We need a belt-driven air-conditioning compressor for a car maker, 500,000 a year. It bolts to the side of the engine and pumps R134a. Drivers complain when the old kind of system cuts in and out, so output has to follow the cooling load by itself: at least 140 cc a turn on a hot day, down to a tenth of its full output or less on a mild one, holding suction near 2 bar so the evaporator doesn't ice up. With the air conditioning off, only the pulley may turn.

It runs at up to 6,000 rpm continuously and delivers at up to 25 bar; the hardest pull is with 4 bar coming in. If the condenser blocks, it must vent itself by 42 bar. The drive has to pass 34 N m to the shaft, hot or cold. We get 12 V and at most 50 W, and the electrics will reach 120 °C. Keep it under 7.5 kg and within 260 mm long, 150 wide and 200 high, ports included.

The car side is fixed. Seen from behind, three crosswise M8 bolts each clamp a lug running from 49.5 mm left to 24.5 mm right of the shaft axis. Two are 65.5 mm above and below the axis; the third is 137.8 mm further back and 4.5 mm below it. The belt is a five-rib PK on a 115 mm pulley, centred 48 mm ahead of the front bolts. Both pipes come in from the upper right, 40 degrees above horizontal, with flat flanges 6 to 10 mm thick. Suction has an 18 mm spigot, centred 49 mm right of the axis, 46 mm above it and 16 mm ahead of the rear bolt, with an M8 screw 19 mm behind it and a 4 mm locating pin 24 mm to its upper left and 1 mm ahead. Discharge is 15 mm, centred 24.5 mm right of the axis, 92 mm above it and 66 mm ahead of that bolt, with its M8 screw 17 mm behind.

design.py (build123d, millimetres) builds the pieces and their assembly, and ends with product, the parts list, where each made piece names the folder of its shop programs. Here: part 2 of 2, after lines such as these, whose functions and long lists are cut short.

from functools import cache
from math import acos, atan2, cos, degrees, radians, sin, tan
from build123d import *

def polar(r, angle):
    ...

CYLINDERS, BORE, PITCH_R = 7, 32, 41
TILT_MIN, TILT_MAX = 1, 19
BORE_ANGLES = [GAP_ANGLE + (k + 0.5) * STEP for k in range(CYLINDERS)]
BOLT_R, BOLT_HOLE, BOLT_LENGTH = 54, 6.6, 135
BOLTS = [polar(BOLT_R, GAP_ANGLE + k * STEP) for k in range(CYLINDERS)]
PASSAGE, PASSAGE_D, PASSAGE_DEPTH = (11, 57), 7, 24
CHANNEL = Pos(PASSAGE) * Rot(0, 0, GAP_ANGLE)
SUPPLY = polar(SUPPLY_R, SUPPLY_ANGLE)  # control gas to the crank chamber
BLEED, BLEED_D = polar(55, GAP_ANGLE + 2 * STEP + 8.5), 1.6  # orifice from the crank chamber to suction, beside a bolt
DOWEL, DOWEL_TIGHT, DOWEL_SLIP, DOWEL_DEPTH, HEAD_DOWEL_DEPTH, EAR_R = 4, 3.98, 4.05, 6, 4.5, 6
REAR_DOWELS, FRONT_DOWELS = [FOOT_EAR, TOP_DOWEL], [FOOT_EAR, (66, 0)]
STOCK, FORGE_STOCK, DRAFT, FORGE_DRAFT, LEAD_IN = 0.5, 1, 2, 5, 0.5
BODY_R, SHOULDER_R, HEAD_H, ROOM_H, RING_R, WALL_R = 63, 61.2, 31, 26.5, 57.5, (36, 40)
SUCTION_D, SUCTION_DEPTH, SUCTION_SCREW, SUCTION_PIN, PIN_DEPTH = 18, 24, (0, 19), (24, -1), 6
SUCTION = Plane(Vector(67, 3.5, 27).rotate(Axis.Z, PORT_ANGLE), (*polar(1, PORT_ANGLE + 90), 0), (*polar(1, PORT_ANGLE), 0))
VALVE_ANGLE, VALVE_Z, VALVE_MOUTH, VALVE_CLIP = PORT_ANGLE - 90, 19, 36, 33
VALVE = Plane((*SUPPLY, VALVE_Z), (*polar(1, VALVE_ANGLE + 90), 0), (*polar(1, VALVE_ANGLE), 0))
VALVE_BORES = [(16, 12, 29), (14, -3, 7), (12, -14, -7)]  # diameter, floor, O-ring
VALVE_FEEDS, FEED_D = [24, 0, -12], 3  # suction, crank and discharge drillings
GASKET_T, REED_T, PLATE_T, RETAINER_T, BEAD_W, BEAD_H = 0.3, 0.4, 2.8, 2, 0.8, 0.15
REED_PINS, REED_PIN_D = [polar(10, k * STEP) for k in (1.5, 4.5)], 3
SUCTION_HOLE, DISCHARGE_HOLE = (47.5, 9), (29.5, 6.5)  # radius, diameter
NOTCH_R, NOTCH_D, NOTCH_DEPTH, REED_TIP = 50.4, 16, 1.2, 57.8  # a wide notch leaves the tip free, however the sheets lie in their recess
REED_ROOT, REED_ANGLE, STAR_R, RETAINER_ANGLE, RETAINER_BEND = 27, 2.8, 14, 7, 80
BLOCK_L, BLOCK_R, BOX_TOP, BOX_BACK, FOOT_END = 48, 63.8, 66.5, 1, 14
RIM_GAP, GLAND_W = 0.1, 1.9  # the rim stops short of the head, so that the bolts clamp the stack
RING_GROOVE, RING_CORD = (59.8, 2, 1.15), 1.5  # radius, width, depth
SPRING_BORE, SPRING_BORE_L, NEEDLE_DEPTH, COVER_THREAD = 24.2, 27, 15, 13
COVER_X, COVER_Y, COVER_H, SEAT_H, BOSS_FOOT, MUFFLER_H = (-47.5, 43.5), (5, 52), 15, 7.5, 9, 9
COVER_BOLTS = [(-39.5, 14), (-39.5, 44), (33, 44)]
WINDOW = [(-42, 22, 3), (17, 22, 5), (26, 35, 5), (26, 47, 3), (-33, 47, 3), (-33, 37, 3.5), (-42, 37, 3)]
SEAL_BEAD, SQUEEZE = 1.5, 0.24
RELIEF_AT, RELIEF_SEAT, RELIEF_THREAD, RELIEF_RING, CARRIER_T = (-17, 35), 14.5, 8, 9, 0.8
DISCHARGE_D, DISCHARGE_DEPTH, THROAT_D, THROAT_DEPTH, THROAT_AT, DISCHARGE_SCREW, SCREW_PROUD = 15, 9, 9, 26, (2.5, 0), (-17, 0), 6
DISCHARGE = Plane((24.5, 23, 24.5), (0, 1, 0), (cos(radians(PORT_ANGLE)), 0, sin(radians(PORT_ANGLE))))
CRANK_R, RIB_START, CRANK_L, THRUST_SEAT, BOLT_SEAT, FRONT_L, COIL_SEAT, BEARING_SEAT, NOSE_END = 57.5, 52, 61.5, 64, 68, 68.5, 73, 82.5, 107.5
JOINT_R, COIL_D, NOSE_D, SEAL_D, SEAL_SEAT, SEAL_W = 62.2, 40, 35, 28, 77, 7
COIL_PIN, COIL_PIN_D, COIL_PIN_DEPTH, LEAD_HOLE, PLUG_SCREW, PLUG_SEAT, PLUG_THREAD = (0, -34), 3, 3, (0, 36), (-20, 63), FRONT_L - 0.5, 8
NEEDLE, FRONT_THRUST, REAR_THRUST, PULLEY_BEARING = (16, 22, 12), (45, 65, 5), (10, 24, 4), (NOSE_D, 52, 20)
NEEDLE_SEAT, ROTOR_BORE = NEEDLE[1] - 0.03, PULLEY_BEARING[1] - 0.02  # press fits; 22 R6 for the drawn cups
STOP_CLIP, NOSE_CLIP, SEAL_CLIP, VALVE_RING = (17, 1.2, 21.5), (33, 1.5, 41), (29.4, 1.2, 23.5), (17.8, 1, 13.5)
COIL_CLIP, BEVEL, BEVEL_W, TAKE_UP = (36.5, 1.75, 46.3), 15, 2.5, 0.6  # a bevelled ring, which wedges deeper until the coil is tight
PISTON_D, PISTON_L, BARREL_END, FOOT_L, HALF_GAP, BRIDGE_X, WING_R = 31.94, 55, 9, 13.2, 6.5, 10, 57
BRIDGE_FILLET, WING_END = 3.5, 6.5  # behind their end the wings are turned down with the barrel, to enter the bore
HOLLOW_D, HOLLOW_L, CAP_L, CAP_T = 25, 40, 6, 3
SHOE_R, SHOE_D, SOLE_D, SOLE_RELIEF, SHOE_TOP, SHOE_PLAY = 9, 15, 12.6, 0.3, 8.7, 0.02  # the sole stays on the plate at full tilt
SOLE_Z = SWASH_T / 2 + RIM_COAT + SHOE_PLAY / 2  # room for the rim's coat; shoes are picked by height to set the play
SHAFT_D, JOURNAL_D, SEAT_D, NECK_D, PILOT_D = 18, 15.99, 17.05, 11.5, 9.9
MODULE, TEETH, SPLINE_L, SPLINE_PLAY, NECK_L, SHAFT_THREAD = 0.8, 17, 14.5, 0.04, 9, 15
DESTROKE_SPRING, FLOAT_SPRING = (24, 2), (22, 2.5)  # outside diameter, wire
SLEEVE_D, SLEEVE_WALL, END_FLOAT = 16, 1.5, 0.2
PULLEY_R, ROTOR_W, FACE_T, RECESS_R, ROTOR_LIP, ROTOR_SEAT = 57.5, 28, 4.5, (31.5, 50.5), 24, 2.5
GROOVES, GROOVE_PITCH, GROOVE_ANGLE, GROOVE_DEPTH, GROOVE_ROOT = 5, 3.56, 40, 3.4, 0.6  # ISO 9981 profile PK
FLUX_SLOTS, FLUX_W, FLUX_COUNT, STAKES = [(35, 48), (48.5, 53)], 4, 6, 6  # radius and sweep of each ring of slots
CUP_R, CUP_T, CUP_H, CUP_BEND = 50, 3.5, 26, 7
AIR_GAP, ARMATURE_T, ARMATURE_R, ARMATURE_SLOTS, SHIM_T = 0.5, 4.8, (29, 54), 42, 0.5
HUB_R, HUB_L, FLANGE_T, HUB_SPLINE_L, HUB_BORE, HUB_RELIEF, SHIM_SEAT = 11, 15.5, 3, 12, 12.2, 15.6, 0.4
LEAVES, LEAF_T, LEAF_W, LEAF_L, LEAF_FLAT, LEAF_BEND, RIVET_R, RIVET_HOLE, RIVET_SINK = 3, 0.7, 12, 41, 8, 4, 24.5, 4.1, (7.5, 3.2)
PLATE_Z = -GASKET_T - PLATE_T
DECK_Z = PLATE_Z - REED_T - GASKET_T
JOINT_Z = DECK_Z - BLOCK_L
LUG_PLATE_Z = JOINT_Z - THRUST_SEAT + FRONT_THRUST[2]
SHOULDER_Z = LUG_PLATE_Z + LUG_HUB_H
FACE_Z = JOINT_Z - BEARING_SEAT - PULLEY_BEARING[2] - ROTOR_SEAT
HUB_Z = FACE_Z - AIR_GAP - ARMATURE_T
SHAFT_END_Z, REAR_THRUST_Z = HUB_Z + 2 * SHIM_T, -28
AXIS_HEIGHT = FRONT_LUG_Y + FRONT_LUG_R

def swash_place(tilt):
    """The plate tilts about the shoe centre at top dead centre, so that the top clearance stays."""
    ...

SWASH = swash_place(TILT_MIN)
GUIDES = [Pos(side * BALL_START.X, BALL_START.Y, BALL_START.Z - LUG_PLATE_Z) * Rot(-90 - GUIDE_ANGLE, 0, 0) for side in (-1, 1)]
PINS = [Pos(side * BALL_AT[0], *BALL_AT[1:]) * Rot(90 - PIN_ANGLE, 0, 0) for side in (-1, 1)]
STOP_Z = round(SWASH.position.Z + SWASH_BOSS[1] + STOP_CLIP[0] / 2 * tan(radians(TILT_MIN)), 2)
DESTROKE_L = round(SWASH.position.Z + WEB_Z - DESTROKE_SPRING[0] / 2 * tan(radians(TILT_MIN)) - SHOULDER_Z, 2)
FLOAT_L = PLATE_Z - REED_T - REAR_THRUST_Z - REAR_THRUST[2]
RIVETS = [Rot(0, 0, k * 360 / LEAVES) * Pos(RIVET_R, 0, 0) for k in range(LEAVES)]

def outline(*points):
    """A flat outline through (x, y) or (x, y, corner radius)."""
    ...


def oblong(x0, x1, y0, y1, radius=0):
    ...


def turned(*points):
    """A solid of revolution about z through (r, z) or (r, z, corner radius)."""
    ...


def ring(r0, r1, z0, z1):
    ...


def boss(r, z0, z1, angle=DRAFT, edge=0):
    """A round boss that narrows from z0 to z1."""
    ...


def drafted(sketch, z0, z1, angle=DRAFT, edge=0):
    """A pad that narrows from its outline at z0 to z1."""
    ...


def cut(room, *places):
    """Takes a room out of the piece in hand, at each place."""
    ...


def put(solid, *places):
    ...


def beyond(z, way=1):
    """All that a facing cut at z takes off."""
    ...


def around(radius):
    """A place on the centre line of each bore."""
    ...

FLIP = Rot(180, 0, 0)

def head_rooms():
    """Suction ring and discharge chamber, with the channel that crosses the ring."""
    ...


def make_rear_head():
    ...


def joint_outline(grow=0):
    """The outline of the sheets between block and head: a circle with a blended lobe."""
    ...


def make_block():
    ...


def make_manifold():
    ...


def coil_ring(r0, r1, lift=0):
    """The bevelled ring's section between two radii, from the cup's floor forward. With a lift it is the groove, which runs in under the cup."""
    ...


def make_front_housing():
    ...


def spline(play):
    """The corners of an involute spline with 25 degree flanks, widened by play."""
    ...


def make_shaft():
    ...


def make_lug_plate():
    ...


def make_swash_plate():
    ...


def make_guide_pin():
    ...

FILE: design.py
@cache
def piston_forging():
    """The origin is the centre of the shoes; x points away from the shaft."""
    def both_ways(profile, half_width):
        return Plane.XZ * (drafted(profile, 0, half_width, 3) + drafted(profile, 0, -half_width, 3))

    with BuildPart() as piston:
        with BuildSketch(Plane.XY.offset(-FOOT_L)):
            SlotCenterPoint((5, 0), (10, 0), 15)
            Circle(BORE / 2 - 0.6, mode=Mode.INTERSECT)
        extrude(amount=FOOT_L + BARREL_END + 4)
        add(both_ways(outline((-3, -FOOT_L), (17, -FOOT_L), (17, 15), (-9, 15), (-9, HALF_GAP), (BRIDGE_X, HALF_GAP, BRIDGE_FILLET), (BRIDGE_X, -HALF_GAP, BRIDGE_FILLET), (-9, -HALF_GAP), (-9, 6 - FOOT_L)), 8), mode=Mode.INTERSECT)
        with BuildPart():  # wings that back the bridge, run along the housing and keep it from spinning
            add(both_ways(oblong(BRIDGE_X + 0.3, 18, 0.3 - FOOT_L, BARREL_END + 3, 1.5), 12))
            with Locations((-PITCH_R, 0, 0)):
                Cylinder(WING_R + FORGE_STOCK, 40, mode=Mode.INTERSECT)
        r, top = BORE / 2 + FORGE_STOCK, PISTON_L - CAP_L + FORGE_STOCK
        add(turned((0, BARREL_END - 0.7), (r, BARREL_END + 1, 1.5), (r, top, 1.5), (0, top + 1.5)))
    return piston.part


def make_piston():
    with BuildPart() as piston:
        add(piston_forging())
        cut(turned((PISTON_D / 2, WING_END), (PISTON_D / 2, PISTON_L - CAP_L), (HOLLOW_D / 2, PISTON_L - CAP_L), (HOLLOW_D / 2, PISTON_L - HOLLOW_L), (0, PISTON_L - HOLLOW_L), (0, 60), (22, 60), (22, WING_END)))
        cut(ring(WING_R, WING_R + 2 * FORGE_STOCK, -FOOT_L, WING_END), (-PITCH_R, 0))  # the wings' back, cut true to the barrel
        with BuildPart(mode=Mode.SUBTRACT):  # two pockets on one sphere
            Sphere(SHOE_R + SHOE_PLAY, rotation=(0, 90, 0))
            Box(14, 20, 20, mode=Mode.INTERSECT)
    return piston.part


def make_piston_cap():
    """The crown: its skirt is friction-welded to the barrel's end, and both are then turned and ground as one."""
    r = PISTON_D / 2
    return turned((0, 0), (r - 0.3, 0), (r, -0.3), (r, -CAP_L), (HOLLOW_D / 2, -CAP_L), (HOLLOW_D / 2 - 0.2, -CAP_T), (0, -CAP_T))


def make_shoe():
    """The sole's rim is relieved, to draw oil in; the flat on top holds oil."""
    with BuildPart() as shoe:
        Sphere(SHOE_R)
        add(turned((0, SOLE_Z), (SOLE_D / 2, SOLE_Z), (SHOE_D / 2, SOLE_Z + SOLE_RELIEF), (SHOE_D / 2, SHOE_TOP), (0, SHOE_TOP)), mode=Mode.INTERSECT)
    return shoe.part


def joint_sheet(bleed=FEED_D):
    """What all sheets between block and head share: the outline, and holes for bolts and passages."""
    with BuildSketch() as sheet:
        add(joint_outline())
        for places, d in ((BOLTS, BOLT_HOLE), ([PASSAGE], PASSAGE_D), ([SUPPLY], FEED_D), ([BLEED], bleed)):
            with Locations(*places):
                Circle(d / 2, mode=Mode.SUBTRACT)
    return sheet.sketch


def bead(opening):
    """The swelling of a half bead, which lifts the edge of an opening under pressure."""
    with BuildSketch() as foot:
        add(opening)
        offset(amount=1.5 * BEAD_W)
    return drafted(foot.sketch, 0, BEAD_H, degrees(atan2(BEAD_W, BEAD_H)))


def embossed(beads, z0, z1):
    """Sheet between two heights, with the beads raised in it."""
    with BuildPart() as sheet:
        add(ring(0, 75, z0, z1))
        for swelling in beads:
            put(swelling, (0, 0, z1))
        for swelling in beads:
            cut(swelling, (0, 0, z0))
    return sheet.part


def gasket(blank, beads):
    """Drawn with its beads at their free height; the bolts press them flat."""
    with BuildPart() as sheet:
        extrude(blank, 1)
        add(embossed(beads, 0, GASKET_T), mode=Mode.INTERSECT)
    return sheet.part


CYLINDER_HOLES = [(polar(radius, a), d / 2 + 0.1) for a in BORE_ANGLES for radius, d in ((PITCH_R, BORE), (NOTCH_R, NOTCH_D))]


def cylinder_gasket_blank():
    with BuildSketch() as blank:
        add(joint_sheet())
        for at, r in [((0, 0), SPRING_BORE / 2), *CYLINDER_HOLES]:
            with Locations(at):
                Circle(r, mode=Mode.SUBTRACT)
    return blank.sketch


def cylinder_beads():
    return [Pos(at) * bead(Circle(r)) for at, r in [(PASSAGE, PASSAGE_D / 2), *CYLINDER_HOLES]]


def make_cylinder_gasket():
    return gasket(cylinder_gasket_blank(), cylinder_beads())


def make_suction_reed():
    """Seven tongues; the first lies along x."""
    tip = REED_TIP
    with BuildPart() as sheet:
        with BuildSketch():
            add(joint_sheet(), rotation=-BORE_ANGLES[0])
            Circle(BOLT_HOLE / 2, mode=Mode.SUBTRACT)
            with BuildSketch(mode=Mode.PRIVATE) as slit:
                add(outline((REED_ROOT, -8.2, 0.5), (tip + 0.15, -8.2, 1), (tip + 0.75, 0, 30), (tip + 0.15, 8.2, 1), (REED_ROOT, 8.2, 0.5), (REED_ROOT, 7, 0.5),
                            (53.4, 7, 5), (tip, 1.4, 1.5), (tip, -1.4, 1.5), (53.4, -7, 5), (REED_ROOT, -7, 0.5)))
                with Locations((DISCHARGE_HOLE[0] + 2, 0)):
                    SlotOverall(11.5, 7.2)
            with PolarLocations(0, CYLINDERS):
                add(slit.sketch, mode=Mode.SUBTRACT)
        extrude(amount=REED_T)
    return sheet.part


PLATE_PINS = [tuple(Vector(at).rotate(Axis.Z, BORE_ANGLES[0]))[:2] for at in REED_PINS]


def make_port_plate():
    with BuildPart() as plate:
        with BuildSketch():
            add(joint_sheet(BLEED_D))
            for places, d in ((around(SUCTION_HOLE[0]), SUCTION_HOLE[1]), (around(DISCHARGE_HOLE[0]), DISCHARGE_HOLE[1]), ([(0, 0)], BOLT_HOLE), (PLATE_PINS, REED_PIN_D - 0.02)):
                with Locations(*places):
                    Circle(d / 2, mode=Mode.SUBTRACT)
        extrude(amount=PLATE_T)
    return plate.part


def head_gasket_blank():
    rooms = section(head_rooms(), Plane.XY, mode=Mode.PRIVATE)
    with BuildSketch() as blank:
        add(joint_sheet())
        add(rooms, mode=Mode.SUBTRACT)
    return blank.sketch


def head_beads():
    """Round the discharge chamber and along its channel, and down again round the control gas hole."""
    edge = (FEED_D + BEAD_W) / 2
    dip = Pos(SUPPLY) * turned((0, 0), (edge, 0), (edge + BEAD_W, BEAD_H), (0, BEAD_H))
    return [bead(Circle(WALL_R[0])) - dip, CHANNEL * bead(oblong(-32, PASSAGE_D / 2, -PASSAGE_D / 2, PASSAGE_D / 2, 3.4))]


def make_head_gasket():
    return gasket(head_gasket_blank(), head_beads())


def star():
    with BuildSketch() as sketch:
        Circle(STAR_R + 3)
        with PolarLocations(0, CYLINDERS):
            add(oblong(8, DISCHARGE_HOLE[0] + 5, -4.8, 4.8, 4.7))
        fillet(sketch.vertices().sort_by_distance((0, 0, 0))[:2 * CYLINDERS], 2)
        Circle(BOLT_HOLE / 2, mode=Mode.SUBTRACT)
        with Locations(*REED_PINS):  # two pins keep the fingers over their ports
            Circle(REED_PIN_D / 2 + 0.1, mode=Mode.SUBTRACT)
    return sketch.sketch


def make_discharge_reed():
    with BuildPart() as reed:
        with BuildSketch():
            add(star())
        extrude(amount=REED_T)
    return reed.part


def dish(z0, z1):
    """Flat in the middle, then rising as a cone."""
    rise = (45 - STAR_R) * tan(radians(RETAINER_ANGLE))
    return turned((0, z0), (STAR_R, z0, RETAINER_BEND), (45, z0 + rise), (45, z1 + rise), (STAR_R, z1, RETAINER_BEND), (0, z1))


def make_retainer():
    with BuildPart() as retainer:
        with BuildSketch():
            add(star())
        extrude(amount=10)
        add(dish(0, RETAINER_T), mode=Mode.INTERSECT)
    return retainer.part

def carrier_window():
    with BuildSketch() as window:
        add(outline(*WINDOW))
        offset(amount=SEAL_BEAD)
    return window.sketch


def make_manifold_seal():
    """Moulded into the gasket's window, which backs it and limits its squeeze. Drawn at its free height."""
    proud = CARRIER_T * SQUEEZE / (1 - SQUEEZE) / 2
    with BuildPart() as seal:
        with BuildSketch(Plane.XY.offset(-proud)):
            add(carrier_window())
            add(outline(*WINDOW), mode=Mode.SUBTRACT)
        extrude(amount=CARRIER_T + 2 * proud)
    return seal.part


def make_manifold_gasket():
    with BuildPart() as gasket:
        with BuildSketch():
            add(oblong(COVER_X[0] + 0.7, COVER_X[1] - 1, COVER_Y[0] + 0.2, COVER_Y[1], 6))
            add(carrier_window(), mode=Mode.SUBTRACT)
            with Locations(*COVER_BOLTS):
                Circle(BOLT_HOLE / 2, mode=Mode.SUBTRACT)
        extrude(amount=CARRIER_T)
    return gasket.part


def groove_places():
    return [ROTOR_W / 2 + (k - (GROOVES - 1) / 2) * GROOVE_PITCH for k in range(GROOVES)]


@cache
def rotor_forging():
    """z = 0 is the friction face."""
    s, top = FORGE_STOCK, ROTOR_W + FORGE_STOCK
    return turned((0, -s), (PULLEY_R + s + 2.2, -s), (PULLEY_R + s, top, 1.5), (RECESS_R[1] - s, top, 1.5), (RECESS_R[1] - s - 2.2, FACE_T + s, 3), (RECESS_R[0] + s + 2.2, FACE_T + s, 3),
                  (RECESS_R[0] + s, top, 1.5), (PULLEY_BEARING[1] / 2 - s, top, 1.5), (ROTOR_LIP - s - 0.5, 3, 3), (0, 3))


@cache
def rotor_blank():
    root, mouth = PULLEY_R - GROOVE_DEPTH, GROOVE_ROOT / 2 + GROOVE_DEPTH * tan(radians(GROOVE_ANGLE / 2))
    with BuildPart() as rotor:
        add(turned((ROTOR_LIP, 0), (PULLEY_R - 0.5, 0), (PULLEY_R, 0.5), (PULLEY_R, ROTOR_W - 0.5), (PULLEY_R - 0.5, ROTOR_W), (ROTOR_BORE / 2, ROTOR_W), (ROTOR_BORE / 2, ROTOR_SEAT), (ROTOR_LIP, ROTOR_SEAT)))
        cut(ring(*RECESS_R, FACE_T, ROTOR_W))
        cut(turned((PULLEY_R, -mouth), (PULLEY_R, mouth), (root, GROOVE_ROOT / 2), (root, -GROOVE_ROOT / 2)), *[(0, 0, z) for z in groove_places()])
        with BuildSketch():  # slots that turn the field into the armature
            for radius, sweep in FLUX_SLOTS:
                add(flux_slots(radius, FLUX_W, sweep, FLUX_COUNT))
        extrude(amount=FACE_T, mode=Mode.SUBTRACT)
    return rotor.part


def make_rotor():
    """The bore's end is staked over the bearing's outer ring."""
    r, z, places = ROTOR_BORE / 2, ROTOR_SEAT + PULLEY_BEARING[2], PolarLocations(0, STAKES).locations
    with BuildPart() as rotor:
        add(rotor_blank())
        put(drafted(oblong(r - 0.9, r + 1, -2.5, 2.5), z, z + 1, 0), *places)
        cut(drafted(oblong(r - 1, r + 0.2, -2.5, 2.5), z + 1, ROTOR_W, 0), *places)
    return rotor.part


def flux_slots(radius, width, sweep, count):
    with BuildSketch() as slots:
        with BuildLine(mode=Mode.PRIVATE) as path:
            CenterArc((0, 0), radius, -sweep / 2, sweep)
        with PolarLocations(0, count):
            SlotArc(path.line.edge(), width)
    return slots.sketch


CUP_HOLES = [((0, 0), COIL_D + 0.1), (COIL_PIN, COIL_PIN_D + 0.5), (LEAD_HOLE, 6.2)]


def make_coil_cup():
    with BuildPart() as cup:
        add(turned((0, 0), (CUP_R, 0, CUP_BEND + CUP_T), (CUP_R, CUP_H), (CUP_R - CUP_T, CUP_H), (CUP_R - CUP_T, CUP_T, CUP_BEND), (0, CUP_T)))
        for (x, y), d in CUP_HOLES:
            cut(ring(0, d / 2, 0, CUP_T), (x, -y))
    return cup.part


def armature_rivets():
    return [(place * Pos(0, LEAF_L, 0)).position for place in RIVETS]


def armature_blank():
    with BuildSketch() as blank:
        Circle(ARMATURE_R[1])
        Circle(ARMATURE_R[0], mode=Mode.SUBTRACT)
        add(flux_slots(ARMATURE_SLOTS, 5, 102, LEAVES), mode=Mode.SUBTRACT)  # the rivets stand at the bridges
    return blank.sketch


def make_armature():
    """z = 0 is the face toward the hub's flange."""
    with BuildPart() as armature:
        extrude(armature_blank(), ARMATURE_T)
        cut(ring(0, RIVET_HOLE / 2, 0, ARMATURE_T) + ring(0, RIVET_SINK[0] / 2, ARMATURE_T - RIVET_SINK[1], ARMATURE_T), *armature_rivets())
    return armature.part


@cache
def hub_forging():
    """z = 0 is the flange's face toward the armature."""
    with BuildPart() as hub:
        with BuildSketch(mode=Mode.PRIVATE) as flange:
            Circle(18)
            with PolarLocations(0, LEAVES):
                add(oblong(5, 36, -7.5, 7.5, 6))
        add(drafted(flange.sketch, -FLANGE_T - FORGE_STOCK, FORGE_STOCK, FORGE_DRAFT))
        add(boss(HUB_R + 2.3, 0, HUB_L + FORGE_STOCK, FORGE_DRAFT, 1.5))
    return hub.part


def make_hub():
    with BuildPart() as hub:
        add(hub_forging())
        cut(beyond(-FLANGE_T, -1))
        cut(turned((0, HUB_L), (HUB_R, HUB_L), (HUB_R, 0, 0.8), (40, 0), (40, 20), (0, 20)))
        cut(ring(0, BOLT_HOLE / 2, -FLANGE_T, SHIM_T) + ring(0, HUB_BORE / 2, SHIM_T, HUB_L))
        cut(ring(0, HUB_RELIEF / 2, SHIM_T + SHIM_SEAT, HUB_L - HUB_SPLINE_L))  # room for the broach's chips, above the seat that centres the shim
        with BuildSketch(Plane.XY.offset(HUB_L)):
            Polygon(*spline(SPLINE_PLAY), align=None)
        extrude(amount=-HUB_SPLINE_L, mode=Mode.SUBTRACT)
        cut(ring(0, RIVET_HOLE / 2, -FLANGE_T, 0), *RIVETS)
    return hub.part


def make_leaf_spring():
    """Runs along y from the hub's rivet, and steps down by the flange's thickness to the armature."""
    end, r, t = LEAF_L + LEAF_W / 2, LEAF_BEND, LEAF_T
    start, stop, shift = LEAF_FLAT, LEAF_L - LEAF_FLAT + 1, t * FLANGE_T / (LEAF_L - 2 * LEAF_FLAT + 1) / 2
    with BuildPart() as leaf:
        with BuildSketch(Plane.YZ):
            add(outline((-LEAF_W / 2, 0), (start, 0, r), (stop, FLANGE_T, r + t), (end, FLANGE_T), (end, FLANGE_T - t), (stop + shift, FLANGE_T - t, r), (start + shift, -t, r + t), (-LEAF_W / 2, -t)))
        extrude(amount=LEAF_W / 2, both=True)
        with BuildSketch():
            SlotCenterPoint((0, LEAF_L / 2), (0, LEAF_L), LEAF_W)
            with Locations((0, 0), (0, LEAF_L)):
                Circle(RIVET_HOLE / 2, mode=Mode.SUBTRACT)
        extrude(amount=5, both=True, mode=Mode.INTERSECT)
    return leaf.part


def port_cap(bore):
    """A thin tapered plug, which the bore squeezes by 0.4."""
    r = bore / 2
    return turned((0, -7), (r - 0.15, -7, 1), (r + 0.18, -4.5), (r + 0.22, 0), (r + 3.5, 0), (r + 3.4, 2.2, 0.5), (r - 1.2, 2.2, 0.5), (r - 1.4, -5.8, 0.5), (0, -5.8))


def make_port_cap():
    return port_cap(DISCHARGE_D)


def make_suction_cap():
    return port_cap(SUCTION_D)


def make_destroke_spring():
    d, wire = DESTROKE_SPRING
    return ring(d / 2 - wire, d / 2, 0, DESTROKE_L)


def make_float_spring():
    d, wire = FLOAT_SPRING
    return ring(d / 2 - wire, d / 2, 0, FLOAT_L)


def make_stop_sleeve():
    """Stands in the float spring and stops the shaft before a piston can meet the reeds; it is picked by length to set the float."""
    return ring(SLEEVE_D / 2 - SLEEVE_WALL, SLEEVE_D / 2, 0, FLOAT_L - END_FLOAT)


# Bought parts


def flange_bolt(length):
    with BuildPart() as bolt:
        add(turned((0, -length), (2.4, -length), (3, 0.6 - length), (3, 0), (6.8, 0), (6.8, 1.1), (4, 2.1), (0, 2.1)))
        with BuildSketch():
            RegularPolygon(4, 6, major_radius=False)
        extrude(amount=6.6)
        cut(turned((3.9, 6.6), (5, 6), (5, 6.6)))
    return bolt.part


def hex_head(across, z0, z1):
    with BuildPart() as head:
        with BuildSketch(Plane.XY.offset(z0)):
            RegularPolygon(across / 2, 6, major_radius=False)
        extrude(amount=z1 - z0)
        add(turned((0, z0), (across * 0.6, z0), (across * 0.6, z1 - across * 0.06), (across / 2, z1), (0, z1)), mode=Mode.INTERSECT)
    return head.part


def circlip(groove, t, other):
    with BuildPart() as clip:
        add(ring(*sorted((groove / 2, other / 2)), 0, t))
        cut(drafted(oblong(0, 30, -1.5, 1.5), 0, t, 0))
    return clip.part


def make_coil_circlip():
    with BuildPart() as clip:
        add(turned(*coil_ring(COIL_CLIP[0] / 2 + TAKE_UP, COIL_CLIP[2] / 2)))
        cut(drafted(oblong(0, 30, -1.5, 1.5), 0, -COIL_CLIP[1], 0))
    return clip.part


def dowel(length, d=DOWEL):
    r = d / 2
    return turned((0, 0), (r - 0.4, 0), (r, 0.4), (r, length - 0.4), (r - 0.4, length), (0, length))


def o_ring(bore, cord):
    with BuildPart() as seal:
        Torus((bore + cord) / 2, cord / 2)
    return seal.part


def make_plate_seal():
    """An O-ring, as it lies along the outer wall of its groove."""
    path = joint_outline(GLAND_W - RING_CORD / 2).wire()
    with BuildPart() as seal:
        with BuildSketch(Plane(path @ 0, z_dir=path % 0)):
            Circle(RING_CORD / 2)
        sweep(path=path)
    return seal.part


def rivet(grip):
    with BuildPart() as part:
        add(ring(0, 2, -grip, 0))
        put(turned((0, 0), (3.5, 0), (3.3, 1), (2, 2), (0, 2.4)), Pos(), Pos(0, 0, -grip) * FLIP)
    return part.part


def make_port_screw():
    with BuildPart() as screw:
        add(turned((0, -20), (3.4, -20), (4, -19.4), (4, 0), (6.5, 0), (6.5, 8, 0.8), (0, 8)))
        with BuildSketch(Plane.XY.offset(8)):
            RegularPolygon(3, 6, major_radius=False)
        extrude(amount=-4.4, mode=Mode.SUBTRACT)
    return screw.part


def make_control_valve():
    with BuildPart() as valve:
        top = VALVE_CLIP
        for (d, floor, seal), feed in zip(VALVE_BORES, VALVE_FEEDS):
            add(ring(0, d / 2 - 0.03, max(floor, -10), top))
            cut(ring(d / 2 - 1.2, d / 2, seal - 1, seal + 1))
            cut(ring(d / 2 - 1.5, d / 2, feed - 1.5, feed + 1.5))
            top = floor
    return valve.part


def make_relief_valve():
    with BuildPart() as valve:
        add(hex_head(14, 0, 7))
        add(turned((0, -RELIEF_THREAD), (4, -RELIEF_THREAD), (4, 6), (6.7, 6), (6.7, 9.5, 0.6), (4.5, 9.5), (4.5, 8.3), (0, 8.3)))
        cut(ring(RELIEF_RING / 2 - 0.5, RELIEF_RING / 2 + RING_CORD, 0, RING_GROOVE[2]))
    return valve.part


def make_lip_seal():
    bore = JOURNAL_D / 2
    return turned((SEAL_D / 2, 0), (SEAL_D / 2, SEAL_W), (12, SEAL_W), (12, 2), (10, 2), (9, 6), (bore, 6), (bore, 5), (8.8, 2), (bore, 1.5), (bore, 0.8), (9, 0))


def make_field_coil():
    with BuildPart() as coil:
        add(turned((RECESS_R[0] + 0.7, CUP_T), (CUP_R - CUP_T - 0.05, CUP_T, CUP_BEND), (CUP_R - CUP_T - 0.05, CUP_H - 0.5), (RECESS_R[0] + 0.7, CUP_H - 0.5)))
        put(ring(0, 3, -3, CUP_T), (LEAD_HOLE[0], -LEAD_HOLE[1]))
    return coil.part


def make_plug():
    with BuildPart() as plug:
        add(drafted(oblong(-5, 5, -5, 10, 2), -2, 0, 0))
        put(drafted(oblong(6.5, 15.5, -2, 11, 4), -15, 7, 0), Plane.YZ.location)
        cut(drafted(oblong(8, 14, -0.5, 9.5, 2.5), -15, -8, 0), Plane.YZ.location)
        cut(ring(0, 2.25, -2, 0))
    return plug.part


if __name__ == "__main__":
    AXIS = Plane.XZ.shift_origin((0, 0, AXIS_HEIGHT)).location
    COVER = Pos(0, 0, AXIS_HEIGHT + BOX_TOP + CARRIER_T)

    def at(z, x=0, y=0):
        return AXIS * Pos(x, y, z)

    def point(place, *offset):
        return list((place * Pos(*offset)).position)

    def way(place, *direction):
        return list((place * Pos(*direction)).position - place.position)

    def copies(name, count):
        return [f"{name}-{k + 1}" for k in range(count)]

    REAR, FRONT, UP = way(AXIS, 0, 0, 1), way(AXIS, 0, 0, -1), [0, 0, 1]
    swash, valve, first = AXIS * SWASH, AXIS * VALVE.location, Rot(0, 0, BORE_ANGLES[0])
    inlet, outlet = AXIS * SUCTION.location, COVER * DISCHARGE.location
    pistons = [at(SWASH.position.Z + y * tan(radians(TILT_MIN)), x, y) * Rot(0, 0, a) for a in BORE_ANGLES for x, y in [polar(PITCH_R, a)]]
    outward = [(place.position - swash.position).normalized() for place in pistons]
    leaves = [at(HUB_Z - FLANGE_T) * place for place in RIVETS]
    cup, plug = at(JOINT_Z - COIL_SEAT) * FLIP, at(JOINT_Z - PLUG_SEAT, *PLUG_SCREW)
    piston, piston_cap, shoe, guide_pin, leaf = make_piston(), make_piston_cap(), make_shoe(), make_guide_pin(), make_leaf_spring()
    through_bolt, cover_bolt, sealing_washer = flange_bolt(BOLT_LENGTH), flange_bolt(20), ring(3.05, 6, 0, 1)
    needle, short_dowel = ring(NEEDLE[0] / 2 + 0.01, NEEDLE[1] / 2, 0, NEEDLE[2]), dowel(2 * DOWEL_DEPTH)
    head_dowel, small_pin, port_screw = dowel(10), dowel(2 * COIL_PIN_DEPTH, COIL_PIN_D), make_port_screw()
    hub_rivet, armature_rivet = rivet(FLANGE_T + LEAF_T), rivet(ARMATURE_T - RIVET_SINK[1] + LEAF_T)

    assembly = Compound(children=[
        AXIS * make_rear_head(),  # Rear head-1
        at(DECK_Z) * make_block(),  # Cylinder block-1
        at(JOINT_Z) * make_front_housing(),  # Front housing-1
        COVER * make_manifold(),  # Manifold-1
        COVER * Pos(0, 0, -CARRIER_T) * make_manifold_gasket(),  # Manifold gasket-1
        COVER * Pos(0, 0, -CARRIER_T) * make_manifold_seal(),  # Manifold seal-1
        *[COVER * Pos(x, y, SEAT_H) * cover_bolt for x, y in COVER_BOLTS],  # Manifold bolt
        COVER * Pos(*RELIEF_AT, RELIEF_SEAT) * make_relief_valve(),  # Relief valve-1
        COVER * Pos(*RELIEF_AT, RELIEF_SEAT + RING_GROOVE[2] / 2) * o_ring(RELIEF_RING, RING_CORD),  # Relief valve ring-1
        outlet * make_port_cap(),  # Port cap-1
        inlet * make_suction_cap(),  # Suction cap-1
        *[port * Pos(*spot, SCREW_PROUD) * port_screw for port, spot in ((outlet, DISCHARGE_SCREW), (inlet, SUCTION_SCREW))],  # Port screw
        inlet * Pos(*SUCTION_PIN, -PIN_DEPTH) * dowel(18),  # Port pin-1
        *[at(JOINT_Z - BOLT_SEAT - 1, *xy) * FLIP * through_bolt for xy in BOLTS],  # Through bolt
        *[at(JOINT_Z - BOLT_SEAT - 1, *xy) * sealing_washer for xy in BOLTS],  # Sealing washer
        *[at(-RIM_GAP - DOWEL_DEPTH, *xy) * head_dowel for xy in REAR_DOWELS],  # Head dowel
        *[at(JOINT_Z - DOWEL_DEPTH, *xy) * short_dowel for xy in FRONT_DOWELS],  # Housing dowel
        at(JOINT_Z + RING_GROOVE[2] / 2) * o_ring(118, RING_CORD),  # Body ring-1
        at(DECK_Z) * make_cylinder_gasket(),  # Cylinder gasket-1
        at(PLATE_Z - REED_T) * first * make_suction_reed(),  # Suction reed-1
        at(PLATE_Z) * make_port_plate(),  # Port plate-1
        *[at(PLATE_Z, *xy) * small_pin for xy in PLATE_PINS],  # Reed pin
        at(-RING_GROOVE[2] / 2) * make_plate_seal(),  # Plate seal-1
        at(-GASKET_T) * make_head_gasket(),  # Head gasket-1
        at(-GASKET_T) * first * make_discharge_reed(),  # Discharge reed-1
        at(REED_T - GASKET_T) * first * make_retainer(),  # Retainer-1
        at(PLATE_Z - REED_T) * FLIP * (hex_head(10, 0, 4) + ring(0, 3, -14, 0)),  # Valve bolt-1
        at(REED_T - GASKET_T + RETAINER_T) * (hex_head(10, 0, 6) - ring(0, 3, 0, 6)),  # Valve nut-1
        valve * make_control_valve(),  # Control valve-1
        valve * Pos(0, 0, VALVE_BORES[0][2]) * o_ring(13.3, 1.5),  # Outer valve ring-1
        valve * Pos(0, 0, VALVE_BORES[1][2]) * o_ring(11.3, 1.5),  # Middle valve ring-1
        valve * Pos(0, 0, VALVE_BORES[2][2]) * o_ring(9.3, 1.5),  # Inner valve ring-1
        valve * Pos(0, 0, VALVE_CLIP) * circlip(*VALVE_RING),  # Valve circlip-1
        at(SHAFT_END_Z) * make_shaft(),  # Shaft-1
        at(LUG_PLATE_Z) * make_lug_plate(),  # Lug plate-1
        swash * make_swash_plate(),  # Swash plate-1
        *[swash * pin * guide_pin for pin in PINS],  # Guide pin
        at(SHOULDER_Z) * make_destroke_spring(),  # Destroking spring-1
        at(STOP_Z) * circlip(*STOP_CLIP),  # Stop ring-1
        *[place * piston for place in pistons],  # Piston
        *[place * Pos(0, 0, PISTON_L) * piston_cap for place in pistons],  # Piston cap
        *[Pos(place.position) * Rot(swash.orientation) * side * shoe for place in pistons for side in (Pos(), FLIP)],  # Shoe
        *[at(z) * needle for z in (JOINT_Z + NEEDLE_DEPTH - NEEDLE[2], JOINT_Z - THRUST_SEAT - NEEDLE[2])],  # Needle bearing
        at(JOINT_Z - THRUST_SEAT) * ring(FRONT_THRUST[0] / 2, FRONT_THRUST[1] / 2, 0, FRONT_THRUST[2] - 1),  # Front thrust bearing-1
        at(LUG_PLATE_Z) * ring(FRONT_THRUST[0] / 2, FRONT_THRUST[1] / 2, -1, 0),  # Front thrust race-1

        at(REAR_THRUST_Z) * ring(REAR_THRUST[0] / 2, REAR_THRUST[1] / 2, 1, REAR_THRUST[2]),  # Rear thrust bearing-1
        at(REAR_THRUST_Z) * ring(REAR_THRUST[0] / 2, REAR_THRUST[1] / 2, 0, 1),  # Rear thrust race-1

        at(REAR_THRUST_Z + REAR_THRUST[2]) * make_float_spring(),  # Float spring-1
        at(PLATE_Z - REED_T) * FLIP * make_stop_sleeve(),  # Stop sleeve-1
        at(JOINT_Z - SEAL_SEAT - SEAL_W) * make_lip_seal(),  # Lip seal-1
        at(JOINT_Z - SEAL_SEAT - SEAL_W) * FLIP * circlip(*SEAL_CLIP),  # Seal circlip-1
        at(JOINT_Z - COIL_SEAT - COIL_PIN_DEPTH, *COIL_PIN) * small_pin,  # Coil pin-1
        cup * make_coil_cup(),  # Coil cup-1
        cup * make_field_coil(),  # Field coil-1
        at(JOINT_Z - COIL_SEAT - CUP_T) * make_coil_circlip(),  # Coil circlip-1
        plug * make_plug(),  # Plug-1
        plug * Pos(0, 0, -2) * FLIP * (hex_head(7, 0, 2.8) + ring(0, 2, -8, 0)),  # Plug screw-1
        at(FACE_Z) * make_rotor(),  # Pulley rotor-1
        at(JOINT_Z - BEARING_SEAT) * ring(NOSE_D / 2, 21.5, -PULLEY_BEARING[2], 0),  # Pulley bearing inner ring-1
        at(JOINT_Z - BEARING_SEAT) * ring(21.53, PULLEY_BEARING[1] / 2, -PULLEY_BEARING[2], 0),  # Pulley bearing outer ring-1
        at(JOINT_Z - BEARING_SEAT - PULLEY_BEARING[2]) * FLIP * circlip(*NOSE_CLIP),  # Pulley circlip-1
        at(HUB_Z) * make_armature(),  # Armature-1
        at(HUB_Z) * make_hub(),  # Hub-1
        *[place * leaf for place in leaves],  # Leaf spring
        *[place * Pos(0, 0, FLANGE_T) * hub_rivet for place in leaves],  # Hub rivet
        *[place * Pos(0, LEAF_L, FLANGE_T + ARMATURE_T - RIVET_SINK[1]) * armature_rivet for place in leaves],  # Armature rivet
        at(SHAFT_END_Z - SHIM_T) * ring(3, 6, 0, SHIM_T),  # Shim-1
        at(HUB_Z - FLANGE_T) * FLIP * flange_bolt(16),  # Hub bolt-1
    ])

    def made(name, material, finish, **more):
        return {name: {"folder": name.lower().replace(" ", "_"), "material": material, "finish": finish, **more}}

    def bought(name, what, finish="steel", **more):
        return {name: {"bought": what, "finish": finish, **more}}

    def thread(d, pitch, start, end, male=True):
        return [{"male": male, "d": d, "pitch": pitch, "from": [0, 0, start], "to": [0, 0, end]}]

    def step(names, side, travel, **more):
        return {"put": [names] if isinstance(names, str) else names, "from": side, "travel": travel, **more}

    def group(name, first, *steps):
        return {"group": name, "steps": [{"put": [first]}, *steps]}

    cast, clip, tilt = ("aluminium A380", "cast aluminium"), {"material": "spring steel", "flexible": True}, TILT_MAX - TILT_MIN

    def running(shaft, seconds, lead=430, clutch=AIR_GAP, swash=tilt, suction=0, discharge=0):
        return {"move": {"pulley": shaft + lead, "clutch": clutch, "shaft": shaft, "swash.turn": swash, "suction reed": suction, "discharge reed": discharge}, "seconds": seconds, "steady": True}

    slide = round(SWASH.position.Z - swash_place(TILT_MAX).position.Z, 2)
    normal, guide = way(swash, 0, 0, 1), at(LUG_PLATE_Z) * GUIDES[0]
    reeds = AXIS * first
    pumps = list(enumerate(zip(pistons, outward), 1))
    product = {
        "name": "Car air-conditioning compressor",
        "yearly": 500000,
        "pieces": {
            **made("Rear head", *cast), **made("Front housing", *cast), **made("Manifold", *cast),
            **made("Cylinder block", *cast),
            **made("Shaft", "alloy steel 42CrMo4", "steel"), **made("Lug plate", "steel C45", "steel"),
            **made("Swash plate", "alloy steel 42CrMo4", "brass"),
            **made("Guide pin", "bearing steel 100Cr6", "steel"), **made("Shoe", "bearing steel 100Cr6", "steel"),
            **made("Piston", "aluminium 6061-T6", "dark grey paint"), **made("Piston cap", "aluminium 6061-T6", "dark grey paint"),
            **made("Destroking spring", "spring steel", "steel"), **made("Float spring", "spring steel", "steel"), **made("Stop sleeve", "steel C45", "steel"),
            **made("Suction reed", "spring steel", "steel", flexible=True), **made("Discharge reed", "spring steel", "steel", flexible=True),
            **made("Port plate", "steel C45", "steel"), **made("Retainer", "steel DC01", "steel"), **made("Manifold gasket", "steel DC01", "zinc steel"),
            # The black coat of these two is nitrile rubber
            **made("Cylinder gasket", "steel DC01", "black paint", flexible=True), **made("Head gasket", "steel DC01", "black paint", flexible=True),
            **made("Manifold seal", "rubber NBR", "black rubber"),
            **made("Pulley rotor", "mild steel S235", "black paint", set=True), **made("Armature", "mild steel S235", "black paint"),
            **made("Coil cup", "steel DC01", "zinc steel"), **made("Hub", "steel C45", "black paint"), **made("Leaf spring", "spring steel", "blackened steel"),
            **made("Port cap", "LDPE", "#e0452c plastic", flexible=True), **made("Suction cap", "LDPE", "#e0452c plastic", flexible=True),
            **bought("Through bolt", "flange bolt M6x135, 10.9", "zinc steel", threads=thread(6, 1, 24 - BOLT_LENGTH, -BOLT_LENGTH)),  # drawn up to 8 kN
            **bought("Manifold bolt", "flange bolt ISO 15071 M6x20", "zinc steel", threads=thread(6, 1, 0, -20)),  # drawn up to 8 kN
            **bought("Hub bolt", "flange bolt ISO 15071 M6x16 with locking patch", "zinc steel", threads=thread(6, 1, 0, -16)),
            **bought("Plug screw", "hexagon screw ISO 4017 M4x8 with locking patch", "zinc steel", threads=thread(4, 0.7, 0, -8)),
            **bought("Valve bolt", "ISO4017 M6x14"), **bought("Valve nut", "all-metal lock nut DIN 980 M6", threads=thread(6, 1, 0, 6, male=False)),
            **bought("Sealing washer", "sealing washer DIN 7603 6x12x1", "copper", material="copper"),
            # It stands loose until it clamps the flange of the car's pipe, 6 to 10 thick. Its yellow is chromated zinc
            **bought("Port screw", "ISO4762 M8x20", "#c9ad58 brass"),
            **bought("Port pin", "ISO2338 4x18"), **bought("Head dowel", "ISO2338 4x10"), **bought("Housing dowel", "ISO2338 4x12"), **bought("Coil pin", "ISO2338 3x6"),
            **bought("Reed pin", "ISO2338 3x6"), **bought("Hub rivet", "RIVET 4x3.7"), **bought("Armature rivet", "RIVET 4x2.3"),
            **bought("Shim", "shim DIN 988 6x12x0.5"),  # picked by thickness to set the air gap
            **bought("Body ring", "ORING 118x1.5", "black rubber", material="rubber NBR"),
            **bought("Plate seal", "O-ring 121x1.5", "black rubber", material="rubber NBR"),
            **bought("Outer valve ring", "ORING 13.3x1.5", "black rubber", material="rubber NBR"),
            **bought("Middle valve ring", "ORING 11.3x1.5", "black rubber", material="rubber NBR"),
            **bought("Inner valve ring", "ORING 9.3x1.5", "black rubber", material="rubber NBR"),
            **bought("Relief valve ring", "ORING 9x1.5", "black rubber", material="rubber NBR"),
            **bought("Lip seal", "shaft seal 16x28x7 for R134a, HNBR and PTFE lips", "black rubber", material="rubber NBR"),
            **bought("Control valve", "bellows control valve for R134a, set to 2 bar suction", "brass", material="brass C360", grams=35),
            **bought("Relief valve", "relief valve M8, opens at 38 bar", "aluminium", material="aluminium 6061-T6", threads=thread(8, 1.25, 0, -RELIEF_THREAD)),
            **bought("Valve circlip", "retaining clip DIN 472 17x1", **clip), **bought("Seal circlip", "retaining clip DIN 472 28x1.2", **clip),
            **bought("Stop ring", "retaining clip DIN 471 18x1.2", **clip), **bought("Coil circlip", "bevelled retaining clip 40x1.75, 15 degrees", **clip),
            **bought("Pulley circlip", "retaining clip DIN 471 35x1.5", **clip), **bought("Needle bearing", "drawn cup needle bearing HK1612", grams=12),
            **bought("Front thrust bearing", "needle thrust bearing AXK4565 with races"), **bought("Front thrust race", "needle thrust bearing AXK4565 with races"),
            **bought("Rear thrust bearing", "needle thrust bearing AXK1024 with races"), **bought("Rear thrust race", "needle thrust bearing AXK1024 with races"),
            **bought("Pulley bearing inner ring", "double-row ball bearing 35x52x20"), **bought("Pulley bearing outer ring", "double-row ball bearing 35x52x20"),
            **bought("Field coil", "potted clutch coil 12 V 43 W with thermal fuse and diode", "black plastic", material="copper", grams=400),
            **bought("Plug", "two-pole sealed plug 12 V 10 A", "grey plastic", material="PBT-GF30"),
        },
        "bodies": {
            "housing": [],
            "pulley": ["Pulley rotor-1", "Pulley bearing outer ring-1"],
            "shaft": ["Shaft-1", "Lug plate-1", "Destroking spring-1", "Stop ring-1", "Front thrust race-1", "Rear thrust race-1", "Hub-1", "Shim-1", "Hub bolt-1",
                      *copies("Leaf spring", LEAVES), *copies("Hub rivet", LEAVES)],
            "armature": ["Armature-1", *copies("Armature rivet", LEAVES)],
            "swash": ["Swash plate-1", *copies("Guide pin", 2)],
            **{f"piston {k}": [f"Piston-{k}", f"Piston cap-{k}"] for k, _ in pumps},
            **{f"shoes {k}": [f"Shoe-{2 * k - 1}", f"Shoe-{2 * k}"] for k, _ in pumps},
        },
        "joins": [
            ["Lug plate-1", "Shaft-1", "press"], ["Port pin-1", "Rear head-1", "press"], ["Port cap-1", "Manifold-1", "press"], ["Suction cap-1", "Rear head-1", "press"], ["Coil pin-1", "Front housing-1", "press"],
            ["Needle bearing-1", "Cylinder block-1", "press"], ["Needle bearing-2", "Front housing-1", "press"], ["Lip seal-1", "Front housing-1", "press"],
            ["Pulley bearing outer ring-1", "Pulley rotor-1", "press"], ["Pulley rotor-1", "Pulley bearing outer ring-1", "stake"],
            ["Manifold seal-1", "Manifold gasket-1", "overmould"],
            ["Field coil-1", "Coil cup-1", "glue"],  # potted in epoxy
            ["Stop ring-1", "Shaft-1", "snap"], ["Valve circlip-1", "Rear head-1", "snap"],
            *[[f"{name} circlip-1", "Front housing-1", "snap"] for name in ("Seal", "Coil", "Pulley")],
            *[[pin, "Swash plate-1", "press"] for pin in copies("Guide pin", 2)],
            *[[pin, "Port plate-1", "press"] for pin in copies("Reed pin", 2)],
            *[[pin, "Cylinder block-1", "press"] for pin in copies("Head dowel", 2) + copies("Housing dowel", 2)],
            *[[f"Piston cap-{k}", f"Piston-{k}", "weld"] for k, _ in pumps],  # a friction weld; its inner flash is left off
        ],
        "joints": [
            {"name": "pulley", "type": "hinge", "on": "housing", "moves": "pulley", "at": point(at(JOINT_Z - BEARING_SEAT - 10)), "axis": REAR},
            {"name": "shaft", "type": "hinge", "on": "housing", "moves": "shaft", "at": point(at(JOINT_Z + 11)), "axis": REAR},
            {"name": "clutch", "type": "slide", "on": "shaft", "moves": "armature", "at": point(at(HUB_Z)), "axis": REAR, "range": [0, AIR_GAP]},
            {"name": "swash", "type": "turn-slide", "on": "shaft", "moves": "swash", "at": point(swash), "axis": FRONT, "about": [1, 0, 0], "range": {"slide": [0, slide], "turn": [0, tilt]}},
            *[{"name": f"piston {k}", "type": "slide", "on": "housing", "moves": f"piston {k}", "at": point(place, 0, 0, 35), "axis": FRONT} for k, (place, _) in pumps],
            *[{"name": f"shoes {k}", "type": "turn-slide", "on": "swash", "moves": f"shoes {k}", "at": list(place.position - out * 100), "axis": list(out), "about": normal} for k, (place, out) in pumps],
        ],
        "loops": [
            {"between": ["shaft", "swash"], "type": "slot", "at": point(guide), "axis": [1, 0, 0], "along": way(guide, 0, 0, 1)},
            *[{"between": [f"piston {k}", f"shoes {k}"], "type": "ball", "at": point(place), "axis": normal} for k, (place, _) in pumps],
        ],
        "stops": [
            {"joint": "clutch", "at": 0, "between": ["Armature-1", "Hub-1"]}, {"joint": "clutch", "at": AIR_GAP, "between": ["Armature-1", "Pulley rotor-1"]},
            {"joint": "swash.turn", "at": 0, "between": ["Swash plate-1", "Stop ring-1"]}, {"joint": "swash.turn", "at": tilt, "between": ["Swash plate-1", "Lug plate-1"]},
        ],
        "springs": [
            {"copy": "Destroking spring-1", "from": ["shaft", point(at(SHOULDER_Z))], "to": ["swash", point(at(SHOULDER_Z + DESTROKE_L))]},
            {"copy": "Float spring-1", "from": ["housing", point(at(PLATE_Z - REED_T))], "to": ["housing", point(at(PLATE_Z - REED_T - FLOAT_L))]},
            *[{"copy": f"Leaf spring-{k}", "from": ["shaft", point(place)], "to": ["armature", point(place, 0, LEAF_L, FLANGE_T)]} for k, place in enumerate(leaves, 1)],
        ],
        "limbs": [
            {"name": "suction reed", "of": "Suction reed-1", "box": [[REED_ROOT + 1, -7.1, -1], [REED_TIP + 0.1, 7.1, 1]], "at": point(reeds, REED_ROOT + 1, 0, PLATE_Z), "axis": way(reeds, 0, 1, 0),
             "range": [0, REED_ANGLE], "after": {"swash.turn": tilt, "shaft": 180}},
            {"name": "discharge reed", "of": "Discharge reed-1", "box": [[STAR_R, -5, -1], [WALL_R[0], 5, 1]], "at": point(reeds, STAR_R, 0, REED_T - GASKET_T), "axis": way(reeds, 0, -1, 0),
             "range": [0, RETAINER_ANGLE]},
        ],
        "cables": [  # the coil's two leads; fuse and relay belong to the car
            {"d": 2, "finish": finish, "through": [["housing", point(cup, LEAD_HOLE[0] + x, -LEAD_HOLE[1] - 2.7, -1.7), UP], ["housing", point(cup, LEAD_HOLE[0] + x, -BODY_R, -1.7), UP],
                                                   ["housing", point(plug, 7, 11 + x, 4.5), [-1, 0, 0]]]}
            for x, finish in ((1.2, "red plastic"), (-1.2, "black plastic"))
        ],
        "order": [
            {"put": ["Cylinder block-1"]},
            step(["Needle bearing-1", *copies("Housing dowel", 2)], FRONT, 25),
            step(copies("Head dowel", 2), REAR, 10),
            *[group(f"piston {k}", f"Piston-{k}", step(f"Piston cap-{k}", REAR, 6),
                    *[{"put": [f"Shoe-{2 * k - side}"], "path": [list(Vector(normal) * push), list(out * -25)]} for side, push in ((1, -2.8), (0, 2.8))]) for k, (_, out) in pumps],
            group("rotating group", "Swash plate-1",
                  step(copies("Guide pin", 2), way(swash * PINS[0], 0, 0, -1), 12), step("Destroking spring-1", FRONT, 30),
                  step("Lug plate-1", way(guide, 0, 0, 1), 30), step("Shaft-1", REAR, 125), step("Stop ring-1", REAR, 35),
                  *[step(f"@piston {k}", list(out), 20) for k, (_, out) in pumps]),
            step("@rotating group", FRONT, 55),
            step(["Front thrust bearing-1", "Front thrust race-1"], FRONT, 60),
            step("Body ring-1", FRONT, 120),
            group("front housing", "Front housing-1", step("Needle bearing-2", REAR, 85), step("Coil pin-1", FRONT, 35)),
            step("@front housing", FRONT, 120),
            step(["Rear thrust bearing-1", "Rear thrust race-1"], REAR, 30),
            step(["Float spring-1", "Stop sleeve-1"], REAR, 25),
            step("Cylinder gasket-1", REAR, 12),
            group("valve stack", "Port plate-1", step(copies("Reed pin", 2), REAR, 8), step("Suction reed-1", FRONT, 5), step("Valve bolt-1", FRONT, 18), step("Discharge reed-1", REAR, 15),
                  step("Retainer-1", REAR, 15), step("Valve nut-1", REAR, 12)),
            step("@valve stack", REAR, 15),
            step("Head gasket-1", REAR, 15),
            step("Plate seal-1", REAR, 15),
            step("Rear head-1", REAR, 20),
            step(copies("Sealing washer", CYLINDERS), FRONT, 10),
            step(copies("Through bolt", CYLINDERS), FRONT, 140),
            step("Lip seal-1", FRONT, 35),
            step("Seal circlip-1", FRONT, 30),
            group("control valve", "Control valve-1", step(["Outer valve ring-1", "Middle valve ring-1", "Inner valve ring-1"], way(valve, 0, 0, -1), 40)),
            step("@control valve", way(valve, 0, 0, 1), 50),
            step("Valve circlip-1", way(valve, 0, 0, 1), 10),
            group("manifold gasket", "Manifold gasket-1", {"put": ["Manifold seal-1"], "in_place": "poured"}),
            step("@manifold gasket", UP, 10),
            step("Manifold-1", UP, 20),
            step(copies("Manifold bolt", 3), UP, 25),
            group("relief valve", "Relief valve-1", step("Relief valve ring-1", [0, 0, -1], 12)),
            step("@relief valve", UP, 15),
            group("coil", "Coil cup-1", step("Field coil-1", FRONT, 30)),
            step("@coil", FRONT, 45),
            step("Coil circlip-1", FRONT, 40),
            step("Plug-1", FRONT, 12),
            step("Plug screw-1", FRONT, 12),
            group("pulley", "Pulley rotor-1", step(["Pulley bearing inner ring-1", "Pulley bearing outer ring-1"], REAR, 30)),
            step("@pulley", FRONT, 40),
            step("Pulley circlip-1", FRONT, 15),
            group("armature", "Hub-1", step("Armature-1", REAR, 20), step(copies("Leaf spring", LEAVES), FRONT, 10),
                  step(copies("Hub rivet", LEAVES) + copies("Armature rivet", LEAVES), REAR, 12), step("Shim-1", REAR, 20)),
            step("@armature", FRONT, 25),
            step("Hub bolt-1", FRONT, 20),
            step("Port pin-1", way(inlet, 0, 0, 1), 10),
            step("Port cap-1", way(outlet, 0, 0, 1), 10),
            step("Suction cap-1", way(inlet, 0, 0, 1), 10),
            step("Port screw-1", way(outlet, 0, 0, 1), 15),
            step("Port screw-2", way(inlet, 0, 0, 1), 15),
        ],
        "show": [
            running(0, 1, lead=360, clutch=0, swash=0), running(0, 0.2, swash=0), running(540, 1.5),
            *[move for top in (720, 1080) for move in (running(top - 30, 0.42, discharge=RETAINER_ANGLE), running(top, 0.08), running(top + 90, 0.25, suction=REED_ANGLE), running(top + 180, 0.25))],
            running(1440, 0.5, swash=0), running(1440, 0.8, lead=720, clutch=0, swash=0),
        ],
        "spec": {
            "volts": 12, "watts": 43, "grams": 6800,
            "loads": [{"joint": "shaft", "newton_metres": 34}, *[{"in": name, "bar": 25} for name in ("Rear head-1", "Manifold-1", "Cylinder block-1")], {"in": "Front housing-1", "bar": 16}],
            # Gas comes in at 2 bar and leaves at 25; the two reeds of a cylinder open in turn, never together
            "flows": [{"of": "R134a", "bar": 25, "in": point(inlet, 0, 0, -12), "out": point(outlet, *THROAT_AT, -14), "bore": 6,
                       "open": {"swash.turn": tilt, "shaft": 180, "suction reed": REED_ANGLE, "discharge reed": RETAINER_ANGLE}, "shut": {"suction reed": 0, "discharge reed": 0}}],
        },
        "stands": False,
        "mounted": ["Rear head-1", "Front housing-1"],
        "part_of": "car air conditioning",
    }
